Analysts in water, food and teaching laboratories titrate many samples a day. A glass burette must be refilled and read by eye, and both cost time and cause errors. They need a digital bottle-top burette: a hand-turned metering pump that screws onto the reagent bottle, delivers without refilling pauses and shows the volume dispensed.

It handles water, ethanol, and acids and alkalis up to 1 mol/L, at 15 to 40 °C and up to 1 bar. Nothing that the liquid touches may corrode or taint it. Air must be cleared from the pump without wasting reagent. Left- and right-handed users work it, and turning it backward must do no harm.

The maker builds small laboratory instruments, 4,000 of these a year. One fitter assembles each burette at a bench with hand presses, and there is no time for routing wires.

| Need | Target or limit |
|---|---|
| Bottle (standard 1 L, supplied) | GL45 neck, thread 45 x 4 mm, mouth 30 mm; 101 mm across, 225 mm high |
| Liquid drawn from the floor of bottles | 170 to 220 mm deep inside |
| Delivery | 25 mL in 12 turns or fewer |
| Error over 25 mL, calibrated | ±0.2 % |
| Counted step | 0.015 mL or finer |
| Backward turning | delivers and counts nothing |
| Finger force | 12 N or less |
| At rest | no siphoning with the tip 100 mm below the liquid |
| Tip reach from the bottle's axis | out to 220 mm, adjustable by 60 mm or more |
| Tip height above the bench | up to 210 mm, adjustable by 60 mm or more |
| Overall width | 115 mm or less |
| Life of household batteries | 400 h or more |
| Factory cost | 240 euros or less |

---

**Flow that never stops**

The brief asks for 25 mL in 12 turns, so I need at least 2.1 mL a turn. I take 2.5 mL, which makes ten turns and simple arithmetic. A single 25 mL syringe would be easy to meter, but a larger titration stops to refill it. A peristaltic pump runs on, but its tube takes a set and the volume drifts, which is hard to square with ±0.2 %. That leaves small pistons working in turn.

Two pistons on ordinary cranks, half a turn apart, let the flow fall to zero at each changeover. A third piston would smooth that, but it needs a third cylinder and two more valves above a 45 mm neck. I keep two pistons and shape their motion with a cam instead. Each piston delivers over 200° and refills over 160°. In the 20° overlaps one slows exactly as the other speeds up, so the summed speed is constant and volume follows cam angle.

Each piston gives 1.25 mL. With a 12 mm bore the stroke is 1250 / 113.1 = 11.05 mm. A 10 mm bore would need 15.9 mm and make the cam almost 5 mm larger in radius. A 14 mm bore with the same glass wall would leave only 1 mm between cylinders set 18 mm apart. So 12 mm it is.

**What the liquid touches**

The valve block is PTFE. It carries both cylinders, four ball valves and the ducts between them, and its flat flange seals on the bottle's rim. PTFE can't be injection moulded, so the block is turned from bar and every duct is a straight drilling. The cylinders are borosilicate tube with ground bores, and the balls are glass in ETFE seats. The tubes are FEP and the discharge valve's body is PFA. The cost limit keeps fluoropolymers mostly to the liquid's path: jacket, neck, housing, arm and collar are moulded PP.

PTFE creeps, so I don't clamp the pump frame through it. Two stainless bars lie across the block. Four M3 screws pull the pump frame onto them through 10 mm steel spacers, and no soft plastic sits in that stack. The cylinders get their own spring: a 1.5 mm O-ring in a 1.2 mm gap, squeezed 20 %, presses each one on its end seal.

The same thinking shapes the pistons. A thin PTFE skirt, 0.09 mm oversize, wipes the glass, and an O-ring behind it on the dry side keeps pressing it outward. At the bottom of the stroke the piston's nose fills the end seal and stops about 0.2 mm above the floor, so little air can stay behind.

The inlet balls close by their weight. The outlet balls need springs, or the burette would siphon. A tantalum spring of 0.2 mm wire gives about 0.06 N on a 3.5 mm² seat, so the valve opens near 17 kPa. A 100 mm column of titrant makes only about 1 kPa.

**One way only**

A wheel sits on each side for either hand. Both are fixed to one shaft, which drives the cam's sleeve through a bought roller clutch. A second clutch in the frame stops the sleeve from going back. Turned backward, the wheels just slip, and since the counter is geared to the sleeve, it doesn't count either.

The first clutch sits inside the sleeve. Beside the cam it would take another 12 mm of shaft. With the wheels kept symmetrical, their 99 mm width would become 123 mm, over the limit. The shaft and sleeve are 440C, hardened where the rollers run. The frame is glass-filled PPS, with its bearing seats reamed after moulding. The cam is acetal, moulded with stock on its groove flanks and then milled.

**Counting without wires**

An eight-pole magnet read by two sensors a quarter period apart gives 16 counts a turn. On the cam that would be 0.156 mL a count. One gear pair of 104 to 13 teeth makes it 0.0195 mL, still too coarse. A second pair of 24 to 12 gives 16 to 1, 256 counts and 0.0098 mL, just finer than the hundredths that I want to display. An optical disc could sit directly on the sleeve, but a lamp drawing 10 mA would empty a 1,000 mAh cell in 100 hours.

The sensors read the magnet through the plastic walls, so the electronics form a separate panel that slides off to change its two AAA cells. The cell contacts are soldered straight into the board. The fitter routes no wire, and the liquid side and electronics stay apart. The panel's case is ABS, which takes the adhesive foil and the welded latch. It leans back 28° so that the display faces a user looking down at it.

**Purging, tip and intake**

A plug valve in front of the block sends liquid either to the tip or back to the bottle, 90° apart. The return path opens about 10° before the delivery path shuts, so the pump is never blocked midway. The plug relies on 0.08 mm of interference in its body to seal. No spring makes up for creep there, so its tightness at 1 bar and 40 °C after long rest has to be tested before release.

The discharge tube runs in a free bow to a holder on a telescopic arm. A rubber washer brakes the slide and an O-ring grips the holder, so neither needs a clamp screw. The intake also telescopes: an 8.5 mm tube slides on a 6 mm one, sealed by an ETFE gland. Its end is cut at 20°, so the bottle's floor can't close it.

**Making and assembly**

At 4,000 a year, moulds pay for the housing, panel, wheels, arm and gears. Seals, pistons and seats are turned. Rods and anchor bars start as bright bar. Clutches, screws, pins, O-rings, display and switches are bought.

The block comes first: inlet balls, seats and nipple from below, then springs, outlet balls, seats, end seals and cylinders from above. The collar drops on, followed by bars, spacers, jacket, rings and neck. The pump is built separately. Cam and rods go into the frame together, the sleeve is pressed through, and pistons, gears, shaft and rear shell follow. It is lowered onto the block and screwed down. Then the front shell closes it and the wheels go on. The tube's nut is tightened in the open before the arm covers it. The finished panel slides on last.

**Check against the brief**

- Bottle fit: met, with a 45 x 4 mm collar thread and a 42 mm flange on the rim.
- Intake depth: met, from about 162 mm down to the floor at 220 mm.
- Delivery: met, ten turns for 25 mL.
- Error: missed at 40 °C, otherwise to be tested. A bore error of 12 µm alone makes 0.2 %, so each burette needs its own calibration factor. Acetal grows about 0.011 % per °C, so a cam calibrated at 20 °C adds 0.22 % to the stroke at 40 °C. It needs a material that grows less, or the count needs a temperature correction.
- Counted step: met, 0.0098 mL.
- Backward turning: prevented by the two clutches; their small take-up is to be tested.
- Finger force: to be tested. I allow for up to 0.3 N·m, which is about 10 N at the 29 mm wheel radius. Pressure at 1 bar accounts for only 0.04 N·m; the rest is friction. The toggle's estimated 0.2 N·m takes 13 N at 15 mm from its axis, but 10 N at 20 mm, near the end of its 24 mm blade, so it has to be tested too.
- Siphoning: to be tested. The springs hold 17 kPa against 1 kPa, but leakage past the balls is unproven.
- Air purge: to be tested. The return path saves the reagent, but whether it carries off all the air isn't shown.
- Tip reach: met, 165 to 243 mm.
- Tip height: met, about 161 to 236 mm.
- Width: met, 101 mm at the bottle.
- Battery life: to be tested. With 1,000 mAh cells the average draw must stay under 2.5 mA.
- Cost: not costed. Bought clutches and PP outside the liquid's path serve it, but parts and labour must be priced against the 240 euros.
- Pressure up to 1 bar: missed. With a blocked tip nothing in the pump holds it there.

I accept some weak spots. The rollers have 0.1 mm of play in their grooves, so each piston starts about 8° late. Flow dips briefly and the reading can be 11 µL out, which is more than 0.2 % of any dose under about 5.5 mL. There is no relief valve: with a blocked tip, each extra 0.1 N·m on the wheels adds 2.5 bar, and only the user's hand limits it. That one can't stay, because a joint that bursts would spray acid or alkali at the user. Before release the block needs a relief valve from its delivery duct back to the bottle, opening above the working 1 bar but well below the pressure at which the weakest joint lets go, which has to be tested. Its spring and seat have still to be worked out, and so has a return duct that can't spray out through the vent. The model doesn't have this valve yet. Glass balls barely sink in very dense salt solutions, so the inlets would close late there. Tantalum suits acids better than alkalis, so a long soak in 1 mol/L alkali is still to be done. That point stays open: if the springs corrode, they need another metal.

design.py (build123d, millimetres) builds the pieces and their assembly, and ends with product, the parts list, where each made piece names the folder of its shop programs. Its other words: bodies: what moves as one, the first standing still; joins: how the copies of a body hold; joints: a tree, each at 0 in the pose drawn; after: joints that move first; stops: copies that meet at the end of a range; couples: gears, screws, belts and cables; followers: pushed along until they touch; springs: their two ends; cables: drawn only; order: each copy with the way it comes from, and how far; show: about six seconds of the product at work; along: threaded on before the wire is fixed; pushed: stays until it is moved on; limbs: a latch, tab or flap that bends as part of its piece; yearly: how many are made in a year; spec: the ratings, loads, sizes and flows of such a product; harnesses: wires and cables with their ends, holds and runs, cut to length; fills: oil, gas, sand, potting or vacuum in a vessel, not drawn. Part 1 of 2:

FILE: design.py
"""Digital bottle-top burette: a hand-driven two-piston pump, 2.5 mL a turn, on a 1 L bottle."""
from functools import cache
from math import acos, atan2, cos, degrees, pi, radians, sin, sqrt, tan

from build123d import *


WALL, DRAFT, PLAY, GRIP, SEAL_GRIP, PLUG_GRIP = 2, 0.6, 0.2, 0.09, 0.09, 0.08  # grips: interference on the diameter
CUT = Mode.SUBTRACT

# Bottle and collar: GL45 neck and cap. Heights count from the bottle's rim.
BOTTLE_D, BOTTLE_H, GLASS, MOUTH_D, GL45_D, GL45_PITCH = 101, 225, 3.5, 30, 45, 4
NECK_THREAD, COLLAR_THREAD = (-18, -3), (-15, 0)
COLLAR_D, COLLAR_Z, COLLAR_FLUTES = 54.5, (-23, 6.5), 36
JACKET_D, JACKET_Z, JACKET_FACE, NECK_D, NECK_FLOOR = 51.5, (6.8, 49), 26.3, 51, 1.4

# Valve block and check valves
BLOCK_D, BLOCK_H, FLANGE_D, FLANGE_H = 38, JACKET_Z[1] - WALL, 42, 3.5
PUMP_X, POCKET_D, POCKET_Z, CHAMBER_D, CHAMBER_H = 9, 15.1, 30, 18, 9
CHAMBER_THREAD, NIPPLE_THREAD = 7.4, 6.5  # M18 x 1
TUBE_SOCKET, LAND = 5.9, 2.5  # push-in joints seal on a short land, and part with 20 to 25 N
SEAT_D, SEAT_H, SEAT_BORE, SEAT_MOUTH, BALL_D, CAGE_D = 6, 3.5, 1.8, 3, 3, 4.2
BALL_OVER_SEAT = BALL_D / sqrt(2) - SEAT_MOUTH / 2
INLET_Z, INLET_LIFT, OUTLET_Z, OUTLET_LIFT, SPRING_Z, CAGE_Z = CHAMBER_H + SEAT_H + PLAY, 1.5, POCKET_Z - SEAT_H - 0.1, 1, 18.9, 21.5
INLET_TOP = round(INLET_Z + BALL_OVER_SEAT + BALL_D / 2 + INLET_LIFT, 1)
SPRING_D, SPRING_WIRE, SPRING_COILS, SPRING_FREE, SPRING_FITTED = 2.6, 0.2, 16, 6.8, 5.85
SIDES = (-1, 1)
PUMPS, INLETS, PORTS, OUTLETS = ([(k * x, y) for k in SIDES] for x, y in ((PUMP_X, 0), (4, 1.8), (6.8, 3), (9.5, -2.7)))
ANCHOR_Y, ANCHOR_D, ANCHOR_L, ANCHOR_FACE, SPACER_D, SPACER_L = 11.5, 5.5, 26, 1.8, 5, 10
PUMP_SCREWS = [(k * PUMP_X, j * ANCHOR_Y) for k in SIDES for j in SIDES]
PORT_D, PORT_Z, DUCT_D, FEED_D, RETURN_D, RISER_Y = 3.5, 12.5, 3, 2.5, 2.9, 12.5  # the ports open the cages' whole height, so a lifted ball can't shut them
FEED_Z, RETURN_Z, SPIGOT_D, SOCKET_Y, VENT_D, VENT_HOLE, VENT_KNOB, STOPPER_D, STOPPER_X, STOPPER_L = 23.5, 13, 8, 11, 5, 7.5, 8, 4, 13.5, 4.8

# Pump
BORE, ML_A_TURN, CYLINDER_D, CYLINDER_H, PISTON_HOLE, PISTON_ROOM = 12, 2.5, 15, 16.8, 12.7, 1.8
SEAL_H, SEAL_LAND, SEAL_WEB, SEAL_BORE, CORD = 1, 13.4, 0.7, 9, 1.5  # an O-ring, squeezed 20%, presses each cylinder on its seal
STROKE = 1000 * ML_A_TURN / 2 / (pi / 4 * BORE**2)
PISTON_H, ROD_W, ROD_PIN_Z, ROD_H, STUD_H, PIN_D, ROLLER_D, ROLLER_H = 11.7, 6, 16.5, 20, 7.2, 3, 6, 4
SKIRT_Z, SKIRT_BORE, PISTON_CORE, PISTON_CORD = (2.8, 6), 10.9, 7.5, 2  # an O-ring, squeezed 15%, presses each piston's skirt on the glass
CAM_BASE, CAM_W, CAM_WEB, CAM_R, GROOVE_PLAY, OVERLAP = 11, 11.4, 3, 27.2, 0.1, 20
CAM_SEAT, CAM_FLAT, GEAR_SEAT, GEAR_FLAT, LEFT_JOURNAL, RIGHT_JOURNAL = 11.2, 5.1, 14, 6.4, 10, 12
CAM_HUB, CAM_LEAD = 14.7, 2
SLEEVE_END, SLEEVE_HEAD, SLEEVE_BORE, CLIP_X, CLIP_GROOVE, CLIP_W = 30.4, 18, 6.1, -28.3, 9, 1.1
FREEWHEEL_D, BACKSTOP_D, CLUTCH_W, RIGHT_BUSH_D = 10, 14, 12, 15  # drawn-cup roller clutches HF0612 and HF1012
SHAFT_D, SHAFT_END, SHAFT_FLAT, HUB_X, HUB_AF, HUB_L = 6, 43, 2.5, 35.5, 12, 7.3
HUB_SLOT = (SHAFT_D + 0.05, 2 * SHAFT_FLAT + 0.05)
AXIS_Z, BASE_H, CHEEK_X, CHEEK_W, BOSS_ENDS, EAR_W = 80.5, 2.5, 12.1, 2.7, (26.1, 16.9), 3.5
BASE_Z, FRAME_SEATS = JACKET_Z[1] + NECK_FLOOR, (BACKSTOP_D - 0.03, RIGHT_BUSH_D)
ANCHOR_Z = BASE_Z - SPACER_L - ANCHOR_FACE
LEFT_BUSH, RIGHT_BUSH = (LEFT_JOURNAL, FRAME_SEATS[0], 1.9), (RIGHT_JOURNAL, RIGHT_BUSH_D, 4.4)  # journal, seat, length
BUSH_FLANGE, BUSH_PLAY = (18, 1), GRIP + 0.04  # pressing a bush in takes up the grip

# Counter gears, 16 to 1
MODULE, SHIFT, BACKLASH, GEAR_TEETH, IDLER_TEETH, ROTOR_TEETH = 0.5, 0.3, 0.08, 104, (13, 24), 12
GEAR_X, TRAIN_X, TRAIN_H, TRAIN_Z, AXLE_D, MAGNET_D, MAGNET_BORE, MAGNET_H = 25.5, 17.2, 13.4, -9, 2, 13, 5, 4
AXLE_SEAT, IDLER_HUB = AXLE_D + 0.03, MAGNET_H + 1  # the pins are bonded, as a press fit would split the frame's bosses
IDLER_Y = sqrt((MODULE * (GEAR_TEETH + IDLER_TEETH[0]) / 2) ** 2 - TRAIN_Z**2)
ROTOR_Y = IDLER_Y + MODULE * (IDLER_TEETH[1] + ROTOR_TEETH) / 2

# Housing and panel: y runs up the slope from the wheels' axis, z out of the front.
TILT, HEAD_W, HEAD_L, DRUM_R, REAR_Z, CROWN_R, LEDGE_Y = 28, 66, 126.5, 30, -18, 24, 20
WHEEL_D, WHEEL_X, WHEEL_W, WHEEL_DOME, WHEEL_RIBS, CAP_D = 58, 33.5, 14.8, 1.2, 60, 16
FOIL, FOIL_Y, FOIL_R, FOIL_T, WINDOW, WINDOW_Y, WINDOW_R = (55, 82), 63, 4, 0.254, (46, 27), 76.5, 1.5  # 10 mil film
KEY_D, KEY_H, KEYS = 8.4, 0.4, [(x, 49) for x in (-18.7, -7.5, 7.5, 18.7)]
PANE, PANE_T, SHAFT_SEAL_X, RAIL_X, RAIL_Y, CAP_BEAD = (50, 31), 0.5, 33.1, 9, (45, 85), 0.35
LATCH_W, LATCH_T, LATCH_ROOT, LATCH_SWING, LATCH_PEGS, BUTTON_D, BUTTON_Y = 11, 1.3, 40, 3.2, [(-2.5, 42.5), (2.5, 42.5)], 4, 31
FLEX, FLEX_PLACES = (22.6, 13), [(0, BUTTON_Y + 1), *[(k * (KEYS[2][0] + KEYS[3][0]) / 2, KEYS[0][1]) for k in SIDES]]
DRUM_SCREWS, DECK_SCREWS, DECK_BOSS_Z = [(k * 20.2, 15) for k in SIDES], [(k * 20, 98) for k in SIDES], -13

# Board and cells
BOARD, BOARD_Y, BOARD_Z, BOARD_T, SWITCH_H, KEY_TRAVEL = (59, 86), 74.5, 14, 1.6, 14.5, 0.25
BOARD_SCREWS = [(k * 25.5, y) for k in SIDES for y in (38.5, 113)]
SENSORS = [(TRAIN_X + MAGNET_H / 2 - k, round(ROTOR_Y + k * 2, 1)) for k in SIDES]  # their faces lie in the magnet's plane, their signals a quarter period apart
DISPLAY_PINS = [(2.54 * (i - 2.5) * -k, k * 15.24) for k in SIDES for i in range(6)]
SWITCH_PINS, SENSOR_PINS = [(k * 3.25, j * 2.25) for j in SIDES for k in SIDES], [(0, y) for y in (-1.27, 0, 1.27)]
CELL_X, CELL_Y, CELL_Z, CELL_D, CELL_L = 21, 81, 5.9, 10.3, 44.3  # IEC R03
SCOOP_Y, SCOOP_W = 96, 13
CONTACT_T, CONTACT_W, CONTACT_TAB, CONTACT_R, CONTACT_REACH = 0.2, 6, 5.2, 1.3, 24
CONTACT_FREE, CONTACT_SLOT = 5, (5.8, 0.8)  # degrees that the blade is bent further than it sits
CONTACT_LINE = [(0, 2.5), (0, -2.5), (2.2, CELL_Z - BOARD_Z), (-0.4, -12)]
CONTACTS = [(k * CELL_X, CELL_Y + j * CONTACT_REACH) for k in SIDES for j in SIDES]

# Discharge valve, arm and tubes
VALVE_Y, PLUG_D, PLUG_Z, TOGGLE_D, TOGGLE_H = -41, 8, (5, 53), 17, 12
TOGGLE_PLAN = [(4.5, 6.4), (4.5, -7), (1.6, -24)]  # half width and y of the hub's back, its front and the blade's tip
VALVE_D, VALVE_Z, OUTLET_L, NUT_THREAD, STEM_D, STEM_FLATS, STEM_GROOVE = 13, (8, 38.8), 14, 8, 9, 5.6, (8, 43.8, 45.8)
PLUG_LAND, PLUG_COLLAR, PLUG_FLAT, PLUG_HOLE, PLUG_GROOVE = 28.5, 12.6, 3.1, 3, (5, 0.8)  # the groove takes a DIN 6799 clip
TOGGLE_BEAD, STEM_KEY, LUGS = 0.3, 3.2, [(22, 30), (190, 52)]  # a third flat and unequal lugs (start, angle) let the toggle on one way only
SPIGOTS, WING, WING_Z = [(FEED_Z, -VALVE_Y - SOCKET_Y), (RETURN_Z, -VALVE_Y - RISER_Y - DUCT_D / 2)], (8.8, 2), (13, 34)  # spigots: height, length
RIB_Y, CATCH_X, CATCH_Z, CATCH = -JACKET_FACE - 2.15, 10.15, 9.6, 0.6  # the arm's hold on the jacket
ARM_Z, ARM_ROOT, ARM_TIP, ARM_KNEE, TIP_H = (7.5, 43), (13, -22), (5.5, -157), -54, 12.7
SOCKET_DEPTH = PLUG_Z[1] - ARM_Z[1] - PLAY  # the toggle sits on the stem's end
ARM_DROP, BAR_W, BAR_Z, BAR_END, THROAT_Y, REACH = 12, 7.4, (32.3, 40.7), -48.5, -130, 78
HOLDER_Y, HOLDER_D, HOLDER_Z, HOLDER_RISE, EYE_D, EYE_H = -165, 7, (-50, 49), 75, 15, 14
BRAKE, BRAKE_T, BRAKE_Y, RING_BORE, RING_CORD, RING_Z = (9.6, 10.8), 1.5, -153.5, 6.5, 1.2, 30.8  # rubber that holds slide and holder
BRAKE_HOLE = [(k * x, k * y) for k in SIDES for x, y in ((3.8, -4.25), (3.4, 0), (3.8, 4.25))]  # only its waist presses
TUBE_D, TUBE_WALL, TUBE_Y, TUBE_LEAN, TUBE_TIP, LOOP_L = 3, 0.5, -78, (26, 14), 13.5, 253
LOOP = [(-86, 69), (-97, 97), (-113, 122), (-132, 141), (-160, 149), (-179, 140), (-185, 123), (-180, 101), (-172, 77)]  # y, z of the discharge tube's bow
FERRULE = [(3.2, 0), (3.2, 1), (2.1, 3.5)]
RETURN_CORNERS = [(0, 8, 0), (0, -10, 15), (3, -20, 0)]  # y, z, bend radius
INNER_D, INNER_WALL, INNER_Z, OUTER_D, OUTER_BORE, OUTER_Z, NIPPLE_Z = 6, 0.8, (-156, -1), 8.5, 7, (-206.5, -76), -13
LIP, LIP_RECESS, GLAND_HEAD, GLAND_SHANK, GLAND_BORE, INTAKE_SLANT = (10.4, 6.2, 1), 0.5, 3, 13, 3, 20


def lean(height):
    """How far a drafted wall moves in over its height."""
    return abs(height) * tan(radians(DRAFT))


def polar(r, angle):
    return r * cos(radians(angle)), r * sin(radians(angle))


def turned(*profile, mode=Mode.ADD):
    """A feature revolved about z from (radius, z) corners."""
    add(Solid.revolve(Face(Wire.make_polygon([(r, 0, z) for r, z in profile])), 360, Axis.Z), mode=mode)


def round_(d, z0, z1, draft=0, mode=Mode.ADD):
    """A boss or hole, d across at z0; draft 1 narrows it toward z1, -1 widens it."""
    turned((0, z0), (d / 2, z0), (d / 2 - draft * lean(z1 - z0), z1), (0, z1), mode=mode)


def pad(w, h, z0, z1, draft=0, r=0, mode=Mode.ADD):
    """The same with a rectangle of corner radius r."""
    wide, narrow, more = (z0, z1, 0) if draft >= 0 else (z1, z0, -draft * lean(z1 - z0))
    face = Face.make_rect(w + 2 * more, h + 2 * more, Plane((0, 0, wide), (1, 0, 0), (0, 0, narrow - wide)))
    face = face.fillet_2d(r + more, face.vertices()) if r else face
    way = Vector(0, 0, narrow - wide)
    add(Solid.extrude_taper(face, way, abs(draft) * DRAFT) if draft else Solid.extrude(face, way), mode=mode)


def keyed_bore(d, flat, z0, z1):
    """A press-fit bore with a flat toward +y."""
    with BuildSketch(Plane.XY.offset(z0)) as bore:
        Circle((d - GRIP) / 2)
        split(bisect_by=Plane.XZ.offset(-flat))
    extrude(bore.sketch, z1 - z0, dir=(0, 0, 1), mode=CUT)


def hexagon(across, z0, z1, draft=0, mode=Mode.ADD):
    with BuildSketch(Plane.XY.offset(z0)) as outline:
        RegularPolygon(across / 2, 6, major_radius=False)
    extrude(outline.sketch, z1 - z0, taper=draft * DRAFT, mode=mode)


def teeth(count, shift, z0, z1):
    """Involute spur teeth, 20 degrees."""
    pitch, angle = MODULE * count / 2, radians(20)
    base, root, tip = pitch * cos(angle), pitch + MODULE * (shift - 1.25), pitch + MODULE * (shift + 1)
    start = max(base, root)
    radii = [start, (start + tip) / 2, tip]
    half = (MODULE * (pi / 2 + 2 * shift * tan(angle)) - BACKLASH / 2) / (2 * pitch) + tan(angle) - angle
    widths = [degrees(half - tan(acos(base / r)) + acos(base / r)) for r in radii]
    with BuildLine() as tooth:
        for k in SIDES:
            ThreePointArc([polar(r, k * w) for r, w in zip(radii, widths)])
            if base > root:
                Line(polar(root, k * widths[0]), polar(base, k * widths[0]))
        Line(polar(tip, -widths[2]), polar(tip, widths[2]))
        Line(polar(root, widths[0]), polar(root, 360 / count - widths[0]))
    with BuildSketch(Plane.XY.offset(z0)) as wheel:
        make_face([edge.rotate(Axis.Z, 360 * i / count) for i in range(count) for edge in tooth.edges()])
    extrude(wheel.sketch, z1 - z0, dir=(0, 0, 1))


def ring(outside, bore, height):
    with BuildPart() as part:
        round_(outside, 0, height)
        if bore:
            round_(bore, 0, height, mode=CUT)
    return part.part


# Bottle and valve head

BOTTLE_OUT = [(0, 1.5, 0), (30, 1.5, 20), (37, 0, 10), (BOTTLE_D / 2, 0, 12), (BOTTLE_D / 2, 144, 14), (42.5, 156.5, 1.5), (42, 159, 3), (22.3, 190.5, 14), (22.3, 196.5, 0.6),
              (24.7, 197.5, 1.5), (24.7, 200.5, 1.5), (21, 201.5, 1), (21, BOTTLE_H + NECK_THREAD[0] - 1.5, 0), (GL45_D / 2, BOTTLE_H + NECK_THREAD[0], 0),
              (GL45_D / 2, BOTTLE_H + NECK_THREAD[1], 0), (20.5, BOTTLE_H - 1.5, 0), (20.5, BOTTLE_H, 0)]  # r, z, corner radius
BOTTLE_IN = [(0, 5, 0), (BOTTLE_D / 2 - GLASS, 5, 9), (BOTTLE_D / 2 - GLASS, 143, 11), (18, 190, 16), (18, 208, 10), (MOUTH_D / 2, 216, 10), (MOUTH_D / 2, BOTTLE_H, 0)]


def make_bottle():
    corners = BOTTLE_OUT + BOTTLE_IN[::-1]
    with BuildPart() as bottle:
        with BuildSketch(Plane.XZ) as section:
            Polygon(*[c[:2] for c in corners], align=None)
            for r, z, radius in corners:
                if radius:
                    fillet(section.vertices().sort_by_distance((r, z, 0))[0], radius)
        revolve()
        step = 100_000 / (pi * BOTTLE_IN[1][0] ** 2)
        with BuildSketch(Plane.XZ):  # a tick each 100 mL on the far side, in printed enamel, not engraved
            with Locations([(BOTTLE_D / 2, BOTTLE_IN[0][1] + 0.7 + step * i) for i in range(1, 9)]):
                Rectangle(0.3, 0.6)
        revolve(revolution_arc=15)
    return bottle.part


def make_collar():
    low, top = COLLAR_Z
    with BuildPart() as collar:
        round_(COLLAR_D, low, top, 1)
        chamfer(collar.edges().filter_by(GeomType.CIRCLE).sort_by(Axis.Z)[-1], 1)
        with PolarLocations(COLLAR_D / 2 + 0.7, COLLAR_FLUTES, 5):
            round_(3, low, top, -1, CUT)
        round_(GL45_D, low, FLANGE_H, mode=CUT)  # GL45 cap
        round_(GL45_D + 1, COLLAR_THREAD[0], low, -1, CUT)
        round_(BLOCK_D + 2 * PLAY, 0, top, mode=CUT)
    return collar.part


def make_valve_block():
    with BuildPart() as block:
        round_(BLOCK_D, 0, BLOCK_H)
        round_(FLANGE_D, 0, FLANGE_H)  # seals on the GL45 rim
        round_(CHAMBER_D, 0, CHAMBER_THREAD, mode=CUT)
        round_(CHAMBER_D - 1, 0, CHAMBER_H, mode=CUT)
        holes = [(PUMPS, POCKET_D, POCKET_Z, BLOCK_H), (OUTLETS, SEAT_D, OUTLET_Z, POCKET_Z), (OUTLETS, CAGE_D, CAGE_Z, POCKET_Z),
                 (OUTLETS, DUCT_D, SPRING_Z, CAGE_Z), (PORTS, PORT_D, PORT_Z, POCKET_Z), (INLETS, SEAT_D, 0, INLET_Z), (INLETS, CAGE_D, 0, INLET_TOP),
                 ([(0, -RISER_Y)], RETURN_D, 0, RETURN_Z), ([(0, RISER_Y)], DUCT_D, 0, FEED_Z), (PUMP_SCREWS, SPACER_D + 0.1, ANCHOR_Z, BLOCK_H)]
        for places, d, z0, z1 in holes:
            with Locations(places):
                round_(d, z0, z1, mode=CUT)
        with Locations([Pos(0, k * ANCHOR_Y, ANCHOR_Z) * ACROSS for k in SIDES]):
            Hole(ANCHOR_D / 2)
        gallery_y = OUTLETS[0][1]
        with Locations(Pos(Z=FEED_Z) * FORWARD, Pos(Z=RETURN_Z) * FORWARD):
            turned((0, SOCKET_Y - 0.3 * SPIGOT_D), (SPIGOT_D / 2, SOCKET_Y), (SPIGOT_D / 2, BLOCK_D), (0, BLOCK_D), mode=CUT)
        with Locations(Pos(Z=FEED_Z) * FORWARD):
            round_(FEED_D, -gallery_y, BLOCK_D, mode=CUT)
            round_(VENT_D, -SOCKET_Y + 0.5, -BLOCK_D, mode=CUT)
        with Locations(Pos(0, gallery_y, FEED_Z) * ACROSS):
            round_(FEED_D, OUTLETS[0][0], BLOCK_D, mode=CUT)
            round_(STOPPER_D, STOPPER_X, BLOCK_D, mode=CUT)
    return block.part


def make_anchor_bar():  # lies across the block; two pump screws clamp the frame to it through spacers, so no soft plastic is in the clamp
    with BuildPart() as bar:
        with Locations(ACROSS):
            round_(ANCHOR_D, -ANCHOR_L / 2, ANCHOR_L / 2)
        with Locations(PUMPS):
            round_(SPACER_D + 0.5, ANCHOR_FACE, ANCHOR_D, mode=CUT)
            Hole(1.5)
    return bar.part


def make_gallery_plug():
    with BuildPart() as plug:
        round_(STOPPER_D + GRIP, 0, STOPPER_L)
        chamfer(plug.edges().sort_by(Axis.Z)[0], 0.3)
    return plug.part


def make_valve_seat():
    with BuildPart() as seat:
        round_(SEAT_D + GRIP, -SEAT_H, 0)
        chamfer(seat.edges().sort_by(Axis.Z)[-1], 0.3)
        CounterSinkHole(SEAT_BORE / 2, SEAT_MOUTH / 2, counter_sink_angle=90)
    return seat.part


def make_valve_spring():
    return ring(SPRING_D, SPRING_D - 2 * SPRING_WIRE, SPRING_FITTED)


def make_intake_nipple(stock=0):  # its nose seals on the chamber's floor and traps the inlet seats
    with BuildPart() as nipple:
        round_(CHAMBER_D, 0, NIPPLE_THREAD)
        round_(CHAMBER_D - 1.3, NIPPLE_THREAD, CHAMBER_H, 1)
        hexagon(13, -2.8, 0)
        round_(INNER_D + 2 * WALL, 0, NIPPLE_Z, 1)
        round_(12.4, CHAMBER_H, 0.5, 1, CUT)
        land, relief, floor = (TUBE_SOCKET - stock) / 2, INNER_D / 2 + 0.05, INNER_Z[1]
        turned((0, floor), (land, floor), (land, floor - LAND), (relief, floor - LAND - 0.5), (relief + 0.1, NIPPLE_Z + 1), (relief + 0.7, NIPPLE_Z), (0, NIPPLE_Z), mode=CUT)
        round_(INNER_D - 2 * INNER_WALL, INNER_Z[1], WALL, mode=CUT)
    return nipple.part


def make_inner_intake_tube():
    return ring(INNER_D, INNER_D - 2 * INNER_WALL, INNER_Z[1] - INNER_Z[0])


def make_outer_intake_tube():
    with BuildPart() as tube:
        with Locations(Pos(Z=-OUTER_D)):
            add(ring(OUTER_D, OUTER_BORE, OUTER_Z[1] - OUTER_Z[0] + OUTER_D))
        split(bisect_by=Plane(Rot(Y=-INTAKE_SLANT)))  # the bottle's floor can't shut a slanted end
    return tube.part


GLAND_R, SHANK_R = (OUTER_BORE + GRIP) / 2, (INNER_D + GRIP) / 2 - INNER_WALL
GLAND_LINE = [(SHANK_R - 0.3, GLAND_SHANK), (SHANK_R, GLAND_SHANK - 1), (SHANK_R, 0), (GLAND_R - 0.15, 0), (GLAND_R, -0.6), (GLAND_R, 0.6 - GLAND_HEAD), (GLAND_R - 0.15, -GLAND_HEAD)]


def make_intake_gland():  # sits in the inner tube's end; its head seals and holds in the outer tube
    with BuildPart() as gland:
        turned((GLAND_BORE / 2, GLAND_SHANK), *GLAND_LINE, (GLAND_BORE / 2, -GLAND_HEAD))
    return gland.part


def make_intake_lip():
    outside, bore, height = LIP
    with BuildPart() as lip:
        round_(outside, -LIP_RECESS, height)
        round_(OUTER_D + 0.05, -LIP_RECESS, 0, mode=CUT)
        Hole(bore / 2)
    return lip.part


def make_return_tube():
    with BuildPart() as tube:
        with BuildLine(Plane.YZ) as path:
            FilletPolyline([c[:2] for c in RETURN_CORNERS], radius=RETURN_CORNERS[1][2])
        with BuildSketch(Plane.XY.offset(RETURN_CORNERS[0][1])):
            Circle(TUBE_D / 2)
            Circle(TUBE_D / 2 - TUBE_WALL, mode=CUT)
        sweep(path=path.wire())
    return tube.part


def make_vent_cover():  # a plug with a waisted knob; it pulls out for a drying tube
    neck, plug = VENT_HOLE / 2 - PLAY, (VENT_D + GRIP) / 2
    with BuildPart() as cover:
        turned((0, VENT_KNOB), (5, VENT_KNOB), (5, VENT_KNOB - 1.2), (3.5, VENT_KNOB - 2.2), (3.5, 1.8), (5, 1.2), (5, 0),
               (neck, 0), (neck, -WALL), (plug, -6), (plug, -10.5), (plug - 0.3, -11), (0, -11))
        fillet(cover.edges().filter_by(GeomType.CIRCLE).sort_by(Axis.Z)[-1], 0.7)
        round_(2.4, -11, VENT_KNOB - 1.6, 1, CUT)
        Hole(0.5)  # air hole
    return cover.part


def jacket_form(inset=0):
    """The jacket's outside, blended into a flat for the arm, or the room inside it."""
    with BuildPart() as form:
        for z in (JACKET_Z[0], JACKET_Z[1] - inset):
            less = inset + lean(z - JACKET_Z[0])
            with BuildSketch(Plane.XY.offset(z)) as outline:
                Circle(JACKET_D / 2 - less)
                Rectangle(2 * (ARM_ROOT[0] + 0.2 - less), JACKET_FACE - less, align=(Align.CENTER, Align.MAX))
                fillet(outline.vertices().group_by(Axis.Y)[1], 3 + less)
        loft(ruled=True)
    return form.part


def make_jacket():
    low, top = JACKET_Z
    with BuildPart() as jacket:
        add(jacket_form())
        for k in SIDES:  # rails for the arm
            with Locations((k * 7.1, -JACKET_FACE - 1.6)):
                pad(2.4, 5.6, low, ARM_Z[1] - WALL, 1)
            with Locations((k * 8, -JACKET_FACE - 3.2)):
                pad(4.2, 2.4, low, ARM_Z[1] - WALL, 1)
        with BuildSketch(Plane.XZ.offset(JACKET_FACE - 1)):  # lugs for the arm's catches
            with Locations((CATCH_X, CATCH_Z)):
                Polygon((-2.5, 0), (0, 0), (CATCH, 0.6 * CATCH), (CATCH, 0.9), (-0.3, 2.8), (-2.5, 2.8), align=None)
            mirror(about=Plane.YZ)
        extrude(amount=3.2)
        add(jacket_form(WALL), mode=CUT)
        with PolarLocations(BLOCK_D / 2 + 2.65, 4, -8, 196, endpoint=True):  # ribs centre it on the block and back the gallery plug
            pad(5.2, 1.7, BLOCK_H, low + 2, 1)
        with Locations(PUMPS):
            round_(POCKET_D + PLAY, BLOCK_H, top, mode=CUT)
        with Locations(PUMP_SCREWS):
            round_(SPACER_D + PLAY, BLOCK_H, top, mode=CUT)
        with Locations(Pos(Z=FEED_Z) * FORWARD, Pos(Z=RETURN_Z) * FORWARD):
            round_(SPIGOT_D + 2 * PLAY, 0, JACKET_D, mode=CUT)
        with Locations(Pos(Z=FEED_Z) * FORWARD):
            round_(VENT_HOLE, 0, -JACKET_D, mode=CUT)
    return jacket.part


def make_neck():
    with BuildPart() as neck:
        round_(NECK_D, 0, 20, -5)
        round_(NECK_D - 2 * WALL, NECK_FLOOR, 20, -5, CUT)
        with Locations(Pos(Z=AXIS_Z - JACKET_Z[1]) * ACROSS):
            round_(2 * DRUM_R, -NECK_D, NECK_D, mode=CUT)
        with Locations(PUMPS):
            Hole(PISTON_HOLE / 2)
        with Locations(PUMP_SCREWS):
            Hole((SPACER_D + PLAY) / 2)
    return neck.part


# Pump

CYLINDER_LINE = [(BORE / 2, 0), (BORE / 2, CYLINDER_H - 1.2), (BORE / 2 + 0.35, CYLINDER_H)]  # the mouth leads the piston in


def make_cylinder():
    with BuildPart() as cylinder:
        turned((CYLINDER_D / 2, 0), *CYLINDER_LINE, (CYLINDER_D / 2, CYLINDER_H))
    return cylinder.part


def make_end_seal():  # seals on the glass next to its bore, and traps the outlet seat
    with BuildPart() as seal:
        round_(CYLINDER_D, 0, SEAL_WEB)
        round_(SEAL_LAND, 0, SEAL_H)
        Hole(SEAL_BORE / 2)
    return seal.part


LIP_R, SKIRT_R, NOSE_D = (BORE + SEAL_GRIP) / 2, BORE / 2 - 0.05, SEAL_BORE - 2 * PLAY
PISTON_LINE = [(SKIRT_R, SEAL_H), (SKIRT_R, SKIRT_Z[0]), (LIP_R, 3.2), (LIP_R, 4.7), (SKIRT_R, 5.1), (SKIRT_R, SKIRT_Z[1]), (PISTON_CORE / 2, SKIRT_Z[1]), (PISTON_CORE / 2, PISTON_H)]


def make_piston():
    with BuildPart() as piston:
        turned((0, SEAL_H), *PISTON_LINE, (0, PISTON_H))
        round_(NOSE_D, 0, SEAL_H)  # fills the end seal at the stroke's end, and so drives the air out
        with Locations(Pos(Z=SKIRT_Z[0])):  # the O-ring lies behind the skirt, on the dry side
            add(ring(SKIRT_BORE, PISTON_CORE, PISTON_H), mode=CUT)
        round_(3, PISTON_H, PISTON_H - STUD_H - 1, mode=CUT)
        round_(2.5, PISTON_H, PISTON_H - STUD_H - 2, mode=CUT)
    return piston.part


def make_piston_rod():  # slides in its guides on PFPE grease
    with BuildPart() as rod:
        pad(ROD_W, ROD_W, 0, ROD_H)
        turned((0, 0), (1.15, 0), (1.15, -1.1), (1.5, -1.1), (1.5, 0.4 - STUD_H), (1.1, -STUD_H), (0, -STUD_H))  # M3 with relief
        with Locations(Pos(Z=ROD_PIN_Z) * ACROSS):
            Hole((PIN_D - 0.02) / 2)
    return rod.part


def make_roller():  # its bore and the cam's groove are greased for life with PFPE grease
    return ring(ROLLER_D, PIN_D + 0.03, ROLLER_H)


def lift(angle):
    """A piston's way down at a cam angle: the two pistons' speeds add up to a constant, then it comes back."""
    angle, full = angle % 360, STROKE + GROOVE_PLAY
    ramp = lambda a: 0 if a < 0 else a * a / (2 * OVERLAP) if a < OVERLAP else a - OVERLAP / 2
    if angle < 180 + OVERLAP:
        return full * (ramp(angle) - ramp(angle - 180)) / 180
    return full * (1 + cos(pi * (angle - 180 - OVERLAP) / (180 - OVERLAP))) / 2


def track(side, offset):
    """The three-point arcs that run at an offset from a roller's path."""
    centre = lambda a: Vector(polar(CAM_BASE + lift(a + 90 - 90 * side), -90 - a))
    point = lambda a: centre(a) + (centre(a + 0.01) - centre(a - 0.01)).normalized().rotate(Axis.Z, 90) * offset
    return [[point(a + OVERLAP * i / 2) for i in range(3)] for a in range(0, 360, OVERLAP)]


def make_cam(stock=0):
    """A groove in each face; stock: what the mould leaves on their flanks."""
    groove = (ROLLER_D + GROOVE_PLAY) / 2
    with BuildPart() as cam:
        round_(2 * CAM_R, -CAM_WEB / 2, CAM_WEB / 2)
        for side in SIDES:
            with BuildSketch(Plane.XY.offset(side * CAM_WEB / 2)):
                for offset_, mode in ((groove + 1.7, Mode.ADD), (groove - stock, CUT), (stock - groove, Mode.ADD), (-groove - 2.5, CUT)):
                    with BuildLine():
                        for arc in track(side, offset_)[::-1]:
                            ThreePointArc(arc[::-1])
                    make_face(mode=mode)
            extrude(amount=(CAM_W - CAM_WEB) / 2, dir=(0, 0, side))
        round_(CAM_HUB, 0, CAM_W / 2, 2)
        round_(CAM_HUB, 0, PLAY - CHEEK_X, 2)  # reaches the frame, which backs it while the sleeve is pressed in
        round_(CAM_SEAT + 2 * PLAY, -CAM_W / 2, -CHEEK_X, -1, CUT)
        keyed_bore(CAM_SEAT, CAM_FLAT, -CAM_W / 2, CAM_W / 2)
    return cam.part


SEAT_START = -CAM_W / 2 - CAM_LEAD
SLEEVE_STEPS = [(LEFT_JOURNAL, -SLEEVE_END, SEAT_START), (CAM_SEAT, SEAT_START, CAM_W / 2), (RIGHT_JOURNAL, CAM_W / 2, SLEEVE_HEAD), (GEAR_SEAT, SLEEVE_HEAD, SLEEVE_END)]
SLEEVE_FLATS = [(CAM_FLAT, SEAT_START, CAM_W / 2), (GEAR_FLAT, GEAR_X - 2.5, SLEEVE_END)]


def make_cam_sleeve():  # the seats of cam and gear are knurled, drawn plain
    with BuildPart() as sleeve:
        for step in SLEEVE_STEPS:
            round_(*step)
        chamfer([sleeve.edges().sort_by(Axis.Z)[i] for i in (0, -1)], 0.3)
        turned((CAM_FLAT + 0.05, SEAT_START), (CAM_SEAT / 2, SEAT_START), (CAM_SEAT / 2, -CAM_W / 2), mode=CUT)  # leads into the cam
        with Locations((0, 0, CLIP_X - 0.1)):
            add(ring(LEFT_JOURNAL, CLIP_GROOVE, CLIP_W + 0.2), mode=CUT)
        for flat, z0, z1 in SLEEVE_FLATS:
            with Locations((0, flat + 1)):
                pad(GEAR_SEAT, 2, z0, z1, mode=CUT)
        round_(SLEEVE_BORE, -SLEEVE_END, SLEEVE_END, mode=CUT)
        round_(FREEWHEEL_D - 0.02, SLEEVE_END - CLUTCH_W, SLEEVE_END, mode=CUT)
    return sleeve.part


def make_shaft():
    with BuildPart() as shaft:
        round_(SHAFT_D, -SHAFT_END, SHAFT_END)
        chamfer(shaft.edges().filter_by(GeomType.CIRCLE), 0.4)
        for k in SIDES:
            with Locations([(0, j * (SHAFT_FLAT + 1)) for j in SIDES]):
                pad(SHAFT_D, 2, k * HUB_X, k * SHAFT_END, mode=CUT)
            round_(3, k * SHAFT_END, k * (SHAFT_END - 7), mode=CUT)
            round_(2.5, k * SHAFT_END, k * (SHAFT_END - 9), mode=CUT)
    return shaft.part


def make_wheel_hub():
    with BuildPart() as hub:
        hexagon(HUB_AF, 0, HUB_L)
        pad(*HUB_SLOT, 0, HUB_L, mode=CUT)
    return hub.part


def bush(journal, seat, length):
    with BuildPart() as part:
        round_(seat + GRIP, -length, 0)
        chamfer(part.edges().sort_by(Axis.Z)[0], 0.3)
        round_(BUSH_FLANGE[0], 0, BUSH_FLANGE[1])
        Hole((journal + BUSH_PLAY) / 2)
    return part.part


def make_left_bush():
    return bush(*LEFT_BUSH)


def make_right_bush():
    return bush(*RIGHT_BUSH)


def cheek_gap():
    with BuildPart() as gap:
        pad(2 * CHEEK_X, 200, BASE_Z - AXIS_Z + BASE_H, 80, -1)
    return gap.part


def sloped(y, z):
    return tuple((SLOPE * Pos(0, y, z)).position)[1:]


def make_pump_frame(stock=0):
    """The origin lies on the wheels' axis. With stock it is the moulding: small bearing seats, no pin holes."""
    floor, outside = BASE_Z - AXIS_Z + BASE_H, CHEEK_X + CHEEK_W
    with BuildPart() as frame:
        for k, end, seat, horn in zip(SIDES, BOSS_ENDS, FRAME_SEATS, ([(21, -8)], [(ROTOR_Y + 5, TRAIN_Z - 5), (ROTOR_Y + 5, TRAIN_Z + 5), (25, TRAIN_Z + 5)])):
            with BuildSketch(Plane.YZ.offset(k * CHEEK_X)) as cheek:
                Polygon((-10.5, floor), (10.5, floor), (10.5, -4), *[sloped(*p) for p in horn], sloped(20.5, 3), (-10.5, 8), align=None)
                fillet([v for v in cheek.vertices() if v.Y > floor + 1], 3)
            extrude(amount=CHEEK_W, dir=(k, 0, 0))
            with Locations(ACROSS):
                round_(19.5, k * outside, k * end, 1)
                round_(seat - stock, k * end, k * CHEEK_X, stock > 0, CUT)
            with Locations(SLOPE * Pos(Y=DRUM_SCREWS[0][1] - 0.6) * ACROSS):  # ear between the shells
                pad(10.2, EAR_W, k * outside, k * 23.5)
            with BuildSketch(Plane(SLOPE)):
                with Locations((k * (DRUM_SCREWS[1][0] + 3), DRUM_SCREWS[0][1])):
                    SlotCenterToCenter(6, 3.2)
            extrude(amount=EAR_W, both=True, mode=CUT)
        add(cheek_gap(), mode=CUT)
        with Locations([Pos(0, *sloped(y, TRAIN_Z)) * ACROSS for y in (IDLER_Y, ROTOR_Y)]):
            round_(4.6, outside, TRAIN_X - PLAY)
            if not stock:
                round_(AXLE_SEAT, 0, TRAIN_X, mode=CUT)
        with Locations([(k * (CHEEK_X - 2.2), j * (ROD_W / 2 + 1.3)) for k in SIDES for j in SIDES]):  # rod guides
            pad(6, 2.5, floor, -8, 1)
        round_(BLOCK_D, floor - BASE_H, floor, 1)
        with Locations(PUMPS):
            round_(PISTON_HOLE, floor - BASE_H, floor + PISTON_ROOM, 1, CUT)
        with Locations(PUMP_SCREWS):
            round_(3.4, floor - BASE_H, floor, mode=CUT)
    return frame.part


# Counter gears

def make_count_gear():
    with BuildPart() as gear:
        teeth(GEAR_TEETH, -SHIFT, 0, 3)
        round_(GEAR_SEAT + 2 * WALL, 0, -2.5)
        round_(GEAR_SEAT + 2 * WALL, 0, 4.5)
        keyed_bore(GEAR_SEAT, GEAR_FLAT, -2.5, 4.5)
    return gear.part


def axle_bore():
    with Locations(Pos(Z=TRAIN_H)):
        CounterSinkHole((AXLE_D + 0.15) / 2, AXLE_D / 2 + 0.4, counter_sink_angle=30)


def make_idler():
    with BuildPart() as idler:
        round_(4.4, IDLER_HUB, 0, 1)
        teeth(IDLER_TEETH[1], -SHIFT, IDLER_HUB, MAGNET_H + 3.5)
        teeth(IDLER_TEETH[0], SHIFT, MAGNET_H + 3.5, TRAIN_H - 1)
        round_(4.4, TRAIN_H - 1, TRAIN_H)
        axle_bore()
    return idler.part


def make_rotor():
    with BuildPart() as rotor:
        round_(MAGNET_BORE - 0.1, 0, MAGNET_H)
        teeth(ROTOR_TEETH, SHIFT, MAGNET_H, MAGNET_H + 4)
        round_(4.4, MAGNET_H + 4, TRAIN_H, 1)
        axle_bore()
    return rotor.part


def make_magnet():  # eight poles round its rim
    return ring(MAGNET_D, MAGNET_BORE, MAGNET_H)


# Housing and wheels

@cache
def head_form(side, inset=0):
    """The front (1) or rear (-1) half of the housing's outside, or of the room inside a wall."""
    with BuildPart() as form:
        with BuildSketch(Plane.YZ) as outline:
            with BuildLine():
                heel = (sqrt(DRUM_R**2 - REAR_Z**2), REAR_Z)
                FilletPolyline((HEAD_L, 0), (HEAD_L - lean(DRUM_R), DRUM_R), (0, DRUM_R), radius=CROWN_R)
                ThreePointArc((0, DRUM_R), (-DRUM_R, 0), heel)
                back = Line(heel, (HEAD_L - CROWN_R, REAR_Z))
                TangentArc(back @ 1, (HEAD_L, 0), tangent=(1, 0))
            make_face()
            fillet(outline.vertices().sort_by_distance(heel)[0], 8)
            if inset:
                offset(amount=-inset, kind=Kind.INTERSECTION)
        extrude(amount=HEAD_W, both=True)
        pad(HEAD_W - 2 * inset, 3 * HEAD_L, 0, side * 2 * DRUM_R, 1, mode=Mode.INTERSECT)
        fillet([e for e in form.edges() if abs(e.center().X) > 20 and abs(e.center().Z) > 0.1], 0.5 if inset else 1.5)
    return form.part


def drum_zone(inset=0):
    """All that lies below the panel: the drum and the ledge in front of it."""
    with BuildPart() as zone:
        with Locations(ACROSS):
            round_(2 * (DRUM_R - inset), -HEAD_W, HEAD_W)
        with Locations((0, LEDGE_Y - inset - 40)):
            pad(2 * HEAD_W, 80, DRUM_R + 1, -DRUM_R - 1, -1)
    return zone.part


def front_room():
    return head_form(1, WALL) & drum_zone(WALL)


def neck_opening():  # lets the pump frame into the drum
    with BuildPart() as opening:
        with Locations(SLOPE.inverse()):
            round_(NECK_D, -DRUM_R - 1, -11)
            pad(BLOCK_D + 2, 2 * NECK_D, -DRUM_R - 1, -11, mode=Mode.INTERSECT)
    return opening.part


def shaft_glands(side):
    """A shell's halves of the two O-ring grooves round the shaft"""
    for k in SIDES:
        with Locations(Pos(X=k * SHAFT_SEAL_X) * ACROSS * Rot(Z=90 - 90 * side)):
            Cylinder(6.2, 4.2, 180, align=(Align.CENTER, Align.MIN, Align.CENTER))
            round_(SHAFT_D + 2.5, -1, 1, mode=CUT)
            round_(SHAFT_D + 1.2, -3, 3, mode=CUT)


def make_rear_shell():
    with BuildPart() as shell:
        add(head_form(-1))
        add(head_form(-1, WALL), mode=CUT)
        wells = ((DRUM_SCREWS, -EAR_W / 2), (DECK_SCREWS, DECK_BOSS_Z))
        with BuildPart():
            for places, z in wells:
                with Locations(places):
                    round_(8.8, z, -DRUM_R, -1)
            with Locations([(k * (HEAD_W / 2 - 3), y) for k in SIDES for y in (55, 80, 105)]):  # ribs under the deck
                pad(4, 1, -WALL, REAR_Z, -1)
            add(head_form(-1, WALL / 2), mode=Mode.INTERSECT)
        for places, z in wells:
            with Locations(places):
                round_(6, z - WALL, -DRUM_R, -1, CUT)
                round_(3.2, z, z - WALL, mode=CUT)
        shaft_glands(-1)
        add(neck_opening(), mode=CUT)
    return shell.part


def make_front_shell():
    with BuildPart() as shell:
        add(head_form(1))
        add(drum_zone(), mode=Mode.INTERSECT)
        add(front_room(), mode=CUT)
        start, end = DRUM_R - WALL, HEAD_L - WALL - 1.2
        with Locations((0, (start + end) / 2)):  # deck behind the panel
            pad(HEAD_W - 2 * WALL - PLAY, end - start, 0, -WALL)
        rail_y, rail_l = sum(RAIL_Y) / 2, RAIL_Y[1] - RAIL_Y[0]
        for k in SIDES:  # hooked rails, with windows under their lips
            with Locations((k * (RAIL_X + 1.2), rail_y)):
                pad(4.4, rail_l, 0, 4, 1)
            with Locations((k * (RAIL_X + 2.4), rail_y)):
                pad(2.8, rail_l + 1, -WALL, WALL + 1.5 * PLAY, 1, mode=CUT)
        with BuildPart():
            with Locations(DRUM_SCREWS):
                round_(6, EAR_W / 2, DRUM_R, -1)
            add(head_form(1, WALL / 2), mode=Mode.INTERSECT)
        with Locations(DRUM_SCREWS):
            round_(2.3, EAR_W / 2, DRUM_R - 3, 1, CUT)
        with Locations(DECK_SCREWS):
            round_(6, DECK_BOSS_Z, -WALL, -1)
            round_(2.3, DECK_BOSS_Z, -1.3, 1, CUT)
        with Locations((0, LEDGE_Y)):  # slot for the latch
            pad(LATCH_W + 0.6, 6, DRUM_R - 6.2, DRUM_R - 3, mode=CUT)
        shaft_glands(1)
        add(neck_opening(), mode=CUT)
    return shell.part


def make_wheel():
    hub, floor, top, r = HUB_X - WHEEL_X, SHAFT_END - WHEEL_X, WHEEL_W + WHEEL_DOME, WHEEL_D / 2
    with BuildPart() as wheel:
        with BuildSketch(Plane.XZ):
            with BuildLine():
                rim = r - 0.9 - lean(WHEEL_W)
                Polyline((rim - WALL, WHEEL_W - WALL), (r - 0.9 - WALL, 0), (r - 0.9, 0), (rim, WHEEL_W))
                TangentArc((CAP_D / 2 + 0.1, top), (rim, WHEEL_W), tangent=(1, 0))
                seat = floor + WALL
                Polyline((CAP_D / 2 + 0.1, top), (CAP_D / 2, seat + 1.7), (CAP_D / 2 + CAP_BEAD, seat + 1.3), (CAP_D / 2 + CAP_BEAD, seat), (1.7, seat), (1.7, hub),
                         (8.7, hub), (8.9, floor), (CAP_D / 2 + WALL, floor), (CAP_D / 2 + WALL + 0.1, top - WALL))
                TangentArc((CAP_D / 2 + WALL + 0.1, top - WALL), (rim - WALL, WHEEL_W - WALL), tangent=(1, 0))
            make_face()
        revolve()
        with PolarLocations(r - 1.1, WHEEL_RIBS, 180 / WHEEL_RIBS):
            turned((0, 0), (1.1, 0), (1.1 - lean(WHEEL_W), WHEEL_W - 1), (0, WHEEL_W - 0.1))
        hexagon(HUB_AF + PLAY, hub, floor, 1, CUT)
    return wheel.part


def make_wheel_cap():
    height = WHEEL_X + WHEEL_W + WHEEL_DOME - SHAFT_END - WALL
    with BuildPart() as cap:
        r = CAP_D / 2 - 0.02  # its bead snaps into the wheel
        turned((0, 0), (r, 0), (r + CAP_BEAD, 0.8), (r + CAP_BEAD, 1.3), (r, 1.7), (r, height), (0, height))
        fillet(cap.edges().sort_by(Axis.Z)[-1], 0.6)
        round_(CAP_D - 3, 0, height - 1.5, 1, CUT)
    return cap.part


# Control panel

def make_panel_case():
    with BuildPart() as case:
        add(head_form(1))
        add(head_form(1, WALL), mode=CUT)
        add(drum_zone(-PLAY), mode=CUT)
        split(bisect_by=Plane.XY.offset(PLAY))
        with BuildPart():  # bosses for the board
            with Locations(BOARD_SCREWS):
                round_(4.8, BOARD_Z + BOARD_T, DRUM_R, -1)
            add(head_form(1, WALL / 2), mode=Mode.INTERSECT)
        for x, y in BOARD_SCREWS:
            with Locations((x, y)):
                round_(1.75, BOARD_Z + BOARD_T, DRUM_R - (WALL if y < WINDOW_Y else 5), 1, CUT)
        with Locations((0, FOIL_Y)):
            pad(FOIL[0] + 2 * PLAY, FOIL[1] + 2 * PLAY, DRUM_R - FOIL_T, DRUM_R, r=FOIL_R + PLAY, mode=CUT)
        with Locations((0, WINDOW_Y)):
            pad(PANE[0] + PLAY, PANE[1] + PLAY, DRUM_R - FOIL_T - PANE_T, DRUM_R, r=WINDOW_R, mode=CUT)
            pad(*WINDOW, DRUM_R - WALL, DRUM_R, r=WINDOW_R, mode=CUT)
        with Locations(FLEX_PLACES):  # here the foil flexes onto the switches and the latch's button
            pad(*FLEX, DRUM_R - WALL, DRUM_R, r=6, mode=CUT)
        with Locations(LATCH_PEGS):
            round_(1.6, DRUM_R - WALL, DRUM_R - WALL - LATCH_T)
    return case.part


def make_latch():  # a leaf, welded at its root, whose barb catches behind the housing's ledge
    catch, step, end = LEDGE_Y - WALL - 0.1, LEDGE_Y + 4, LATCH_ROOT + 5
    with BuildPart() as latch:
        with BuildSketch(Plane.YZ):
            Polygon((end, 0), (step, 0), (step, -1.1), (catch, -1.1), (catch, -0.2), (catch - 0.6, -0.2), (catch - 3, -LATCH_T), (catch - 3, -2.7),
                    (step + 1, -2.7), (step + 2, -LATCH_T), (end, -LATCH_T), align=None)
        extrude(amount=LATCH_W / 2, both=True)
        with Locations((0, BUTTON_Y)):
            round_(BUTTON_D, 0, WALL - FOIL_T - 0.05, 1)
        with Locations(LATCH_PEGS):
            Hole(0.8)
    return latch.part


def make_panel_back():
    width, end, bay, roof = HEAD_W - 2 * WALL - PLAY, HEAD_L - WALL - PLAY, (CELL_D + 0.7, 2 * CONTACT_REACH + 2), CELL_Z + CELL_D / 2 + 0.1
    with BuildPart() as back:
        with Locations(ACROSS):
            round_(2 * (DRUM_R + PLAY + WALL), -HEAD_W, HEAD_W)
        pad(HEAD_W, 2 * HEAD_L, PLAY, PLAY + WALL)
        with Locations((0, end / 2)):
            pad(width, end, PLAY, DRUM_R - 6.3, 1, mode=Mode.INTERSECT)
        add(drum_zone(-PLAY), mode=CUT)
        for k in SIDES:  # slots for the rails
            with Locations((k * RAIL_X, 0)):
                pad(2 + 2 * PLAY, 2 * RAIL_Y[1] + 2, 0, 4.5, mode=CUT)
            with Locations((k * (RAIL_X + 1.3), 0)):
                pad(5, 76, 0, 4.5, mode=CUT)
        with Locations((0, SCOOP_Y)):
            pad(2 * CELL_X, SCOOP_W + 3.2, PLAY + WALL, roof + 1.6, 1)
        with Locations([(k * CELL_X, CELL_Y) for k in SIDES]):  # bays for two IEC R03 cells
            pad(bay[0] + 3.2, bay[1] + 3.2, PLAY + WALL, roof + 1.6, 1, 2)
            pad(*bay, 0, roof, 1, 0.6, CUT)
        with Locations((0, SCOOP_Y)):  # a finger lifts the cells out from between them
            pad(2 * CELL_X, SCOOP_W, 0, roof, 1, mode=CUT)
        with Locations([(k * CELL_X, CELL_Y + j * (CONTACT_REACH - 1.3)) for k in SIDES for j in SIDES]):
            pad(CONTACT_W + 1, 4, roof, BOARD_Z, mode=CUT)
        with Locations(BOARD_SCREWS):
            round_(7.6, PLAY + WALL, BOARD_Z, 1)
            round_(4.9, 0, BOARD_Z - WALL, 1, CUT)
            round_(2.4, 0, BOARD_Z, mode=CUT)
    return back.part


def key_pillows(z):
    with BuildPart() as pillows:
        with Locations([(x, y - FOIL_Y, z) for x, y in KEYS]):
            turned((0, 0), (KEY_D / 2 + KEY_H, 0), (KEY_D / 2, KEY_H), (0, KEY_H))
    return pillows.part


def make_foil():  # closes the panel's face; the keys are embossed in it
    with BuildPart() as foil:
        pad(*FOIL, 0, FOIL_T, r=FOIL_R)
        with Locations((0, WINDOW_Y - FOIL_Y)):
            pad(*WINDOW, 0, FOIL_T, r=WINDOW_R, mode=CUT)
        add(key_pillows(FOIL_T))
        add(key_pillows(0), mode=CUT)
    return foil.part

def make_window():
    with BuildPart() as window:
        pad(*PANE, 0, PANE_T, r=WINDOW_R)
    return window.part


def make_board():
    with BuildPart() as board:
        with Locations((0, BOARD_Y)):
            pad(*BOARD, 0, BOARD_T, r=2)
        for places, pins, d in ((BOARD_SCREWS, [(0, 0)], 2.4), (KEYS, SWITCH_PINS, 1), (SENSORS, SENSOR_PINS, 0.7), ([(0, WINDOW_Y)], DISPLAY_PINS, 0.8)):
            with Locations(places), Locations(pins):
                Hole(d / 2)
        with BuildSketch(), Locations(CONTACTS):
            SlotOverall(*CONTACT_SLOT)
        extrude(amount=BOARD_T, mode=CUT)
    return board.part


def make_cell_contact():
    with BuildPart() as contact:
        with BuildLine(Plane.XZ) as line:
            FilletPolyline(CONTACT_LINE, radius=CONTACT_R + CONTACT_T / 2)
        with BuildSketch(Plane.XY.offset(CONTACT_LINE[0][1])):
            Rectangle(CONTACT_T, CONTACT_W)
        sweep(path=line.wire())
        with Locations([(0, k * (CONTACT_TAB + CONTACT_W) / 2) for k in SIDES]):
            pad(1, CONTACT_W, 0, 3, mode=CUT)
    return contact.part


# Discharge valve and arm

def make_valve_body(stock=0):  # stock: what the mould leaves in the bore and on the spigots' sealing lands
    shank, land = SPIGOT_D / 2 - 0.1, (SPIGOT_D + GRIP + stock) / 2
    with BuildPart() as body:
        round_(VALVE_D, *VALVE_Z)
        with Locations(Pos(Z=sum(WING_Z) / 2) * ACROSS):  # wings, for the arm's ribs and for the fingers that pull it out
            for k in SIDES:
                pad(WING[1], WING_Z[1] - WING_Z[0], 0, k * WING[0], 1)
        with Locations(Pos(Z=FEED_Z) * FORWARD):
            round_(NUT_THREAD, 0, OUTLET_L)
            round_(2.6, OUTLET_L, 0, 1, CUT)
        for z, length in SPIGOTS:
            with Locations(Pos(0, length, z) * FORWARD):
                turned((0, 0), (shank - 0.2, 0), (land, 0.6), (land, 0.6 + LAND), (shank, 0.6 + LAND), (shank, length - 1), (0, length - 1))
                round_(3.5, 0, length, 1, CUT)
        round_(PLUG_D - stock, *VALVE_Z[::-1], stock > 0, CUT)
    return body.part


PLUG_R, PLUG_RELIEF = (PLUG_D + PLUG_GRIP) / 2, (PLUG_D - PLAY) / 2
PLUG_LINE = [(PLUG_RELIEF - 0.4, PLUG_Z[0]), (PLUG_RELIEF, PLUG_Z[0] + 0.4), (PLUG_RELIEF, VALVE_Z[0]), (PLUG_R, VALVE_Z[0] + 0.5), (PLUG_R, PLUG_LAND), (PLUG_RELIEF, PLUG_LAND + 0.6),
             (PLUG_RELIEF, VALVE_Z[1]), (PLUG_COLLAR / 2, VALVE_Z[1]), (PLUG_COLLAR / 2, ARM_Z[1] - WALL - PLAY)]  # held in the body between collar and clip


def make_valve_plug():
    with BuildPart() as plug:
        turned((0, PLUG_Z[0]), *PLUG_LINE, (0, PLUG_LINE[-1][1]))
        round_(STEM_D, VALVE_Z[1], PLUG_Z[1])
        for groove, low, high in (STEM_GROOVE, (PLUG_GROOVE[0], VALVE_Z[0] - PLUG_GROOVE[1], VALVE_Z[0])):
            with Locations(Pos(Z=low)):
                add(ring(STEM_D, groove, high - low), mode=CUT)
        with Locations(*[(k * (STEM_FLATS + STEM_D) / 2, 0) for k in SIDES], (0, STEM_KEY + STEM_D / 2)):
            pad(STEM_D, STEM_D, ARM_Z[1] + PLAY, PLUG_Z[1], mode=CUT)
        with Locations(Pos(Z=FEED_Z) * FORWARD):  # to the tip
            Hole(PLUG_HOLE / 2)
        with Locations((PLUG_FLAT + 1, 0)):  # back to the bottle: opens 10 degrees before the cross hole shuts, so the valve never blocks the pump
            pad(2, PLUG_D, RETURN_Z - 1.5, FEED_Z + 1.5, mode=CUT)
    return plug.part


def sectors(inner, outer, arcs, mode=Mode.ADD):
    """Ring sectors (start, angle), a wall deep: the toggle's stop lugs, or their slots."""
    section = Face(Wire.make_polygon([(inner, 0, 0), (outer, 0, 0), (outer, 0, -WALL), (inner, 0, -WALL)]))
    add([Solid.revolve(section, angle, Axis.Z).rotate(Axis.Z, start) for start, angle in arcs], mode=mode)


def tongue_slits():  # they free the toggle's tongue, whose bead lets go of the stem at 10 N
    with BuildPart() as slits:
        with Locations([(k * (STEM_FLATS - 0.95) / 2, STEM_D / 2 + 1.5) for k in SIDES]):
            pad(1, 7, SOCKET_DEPTH, 0, -1)
    return slits.part
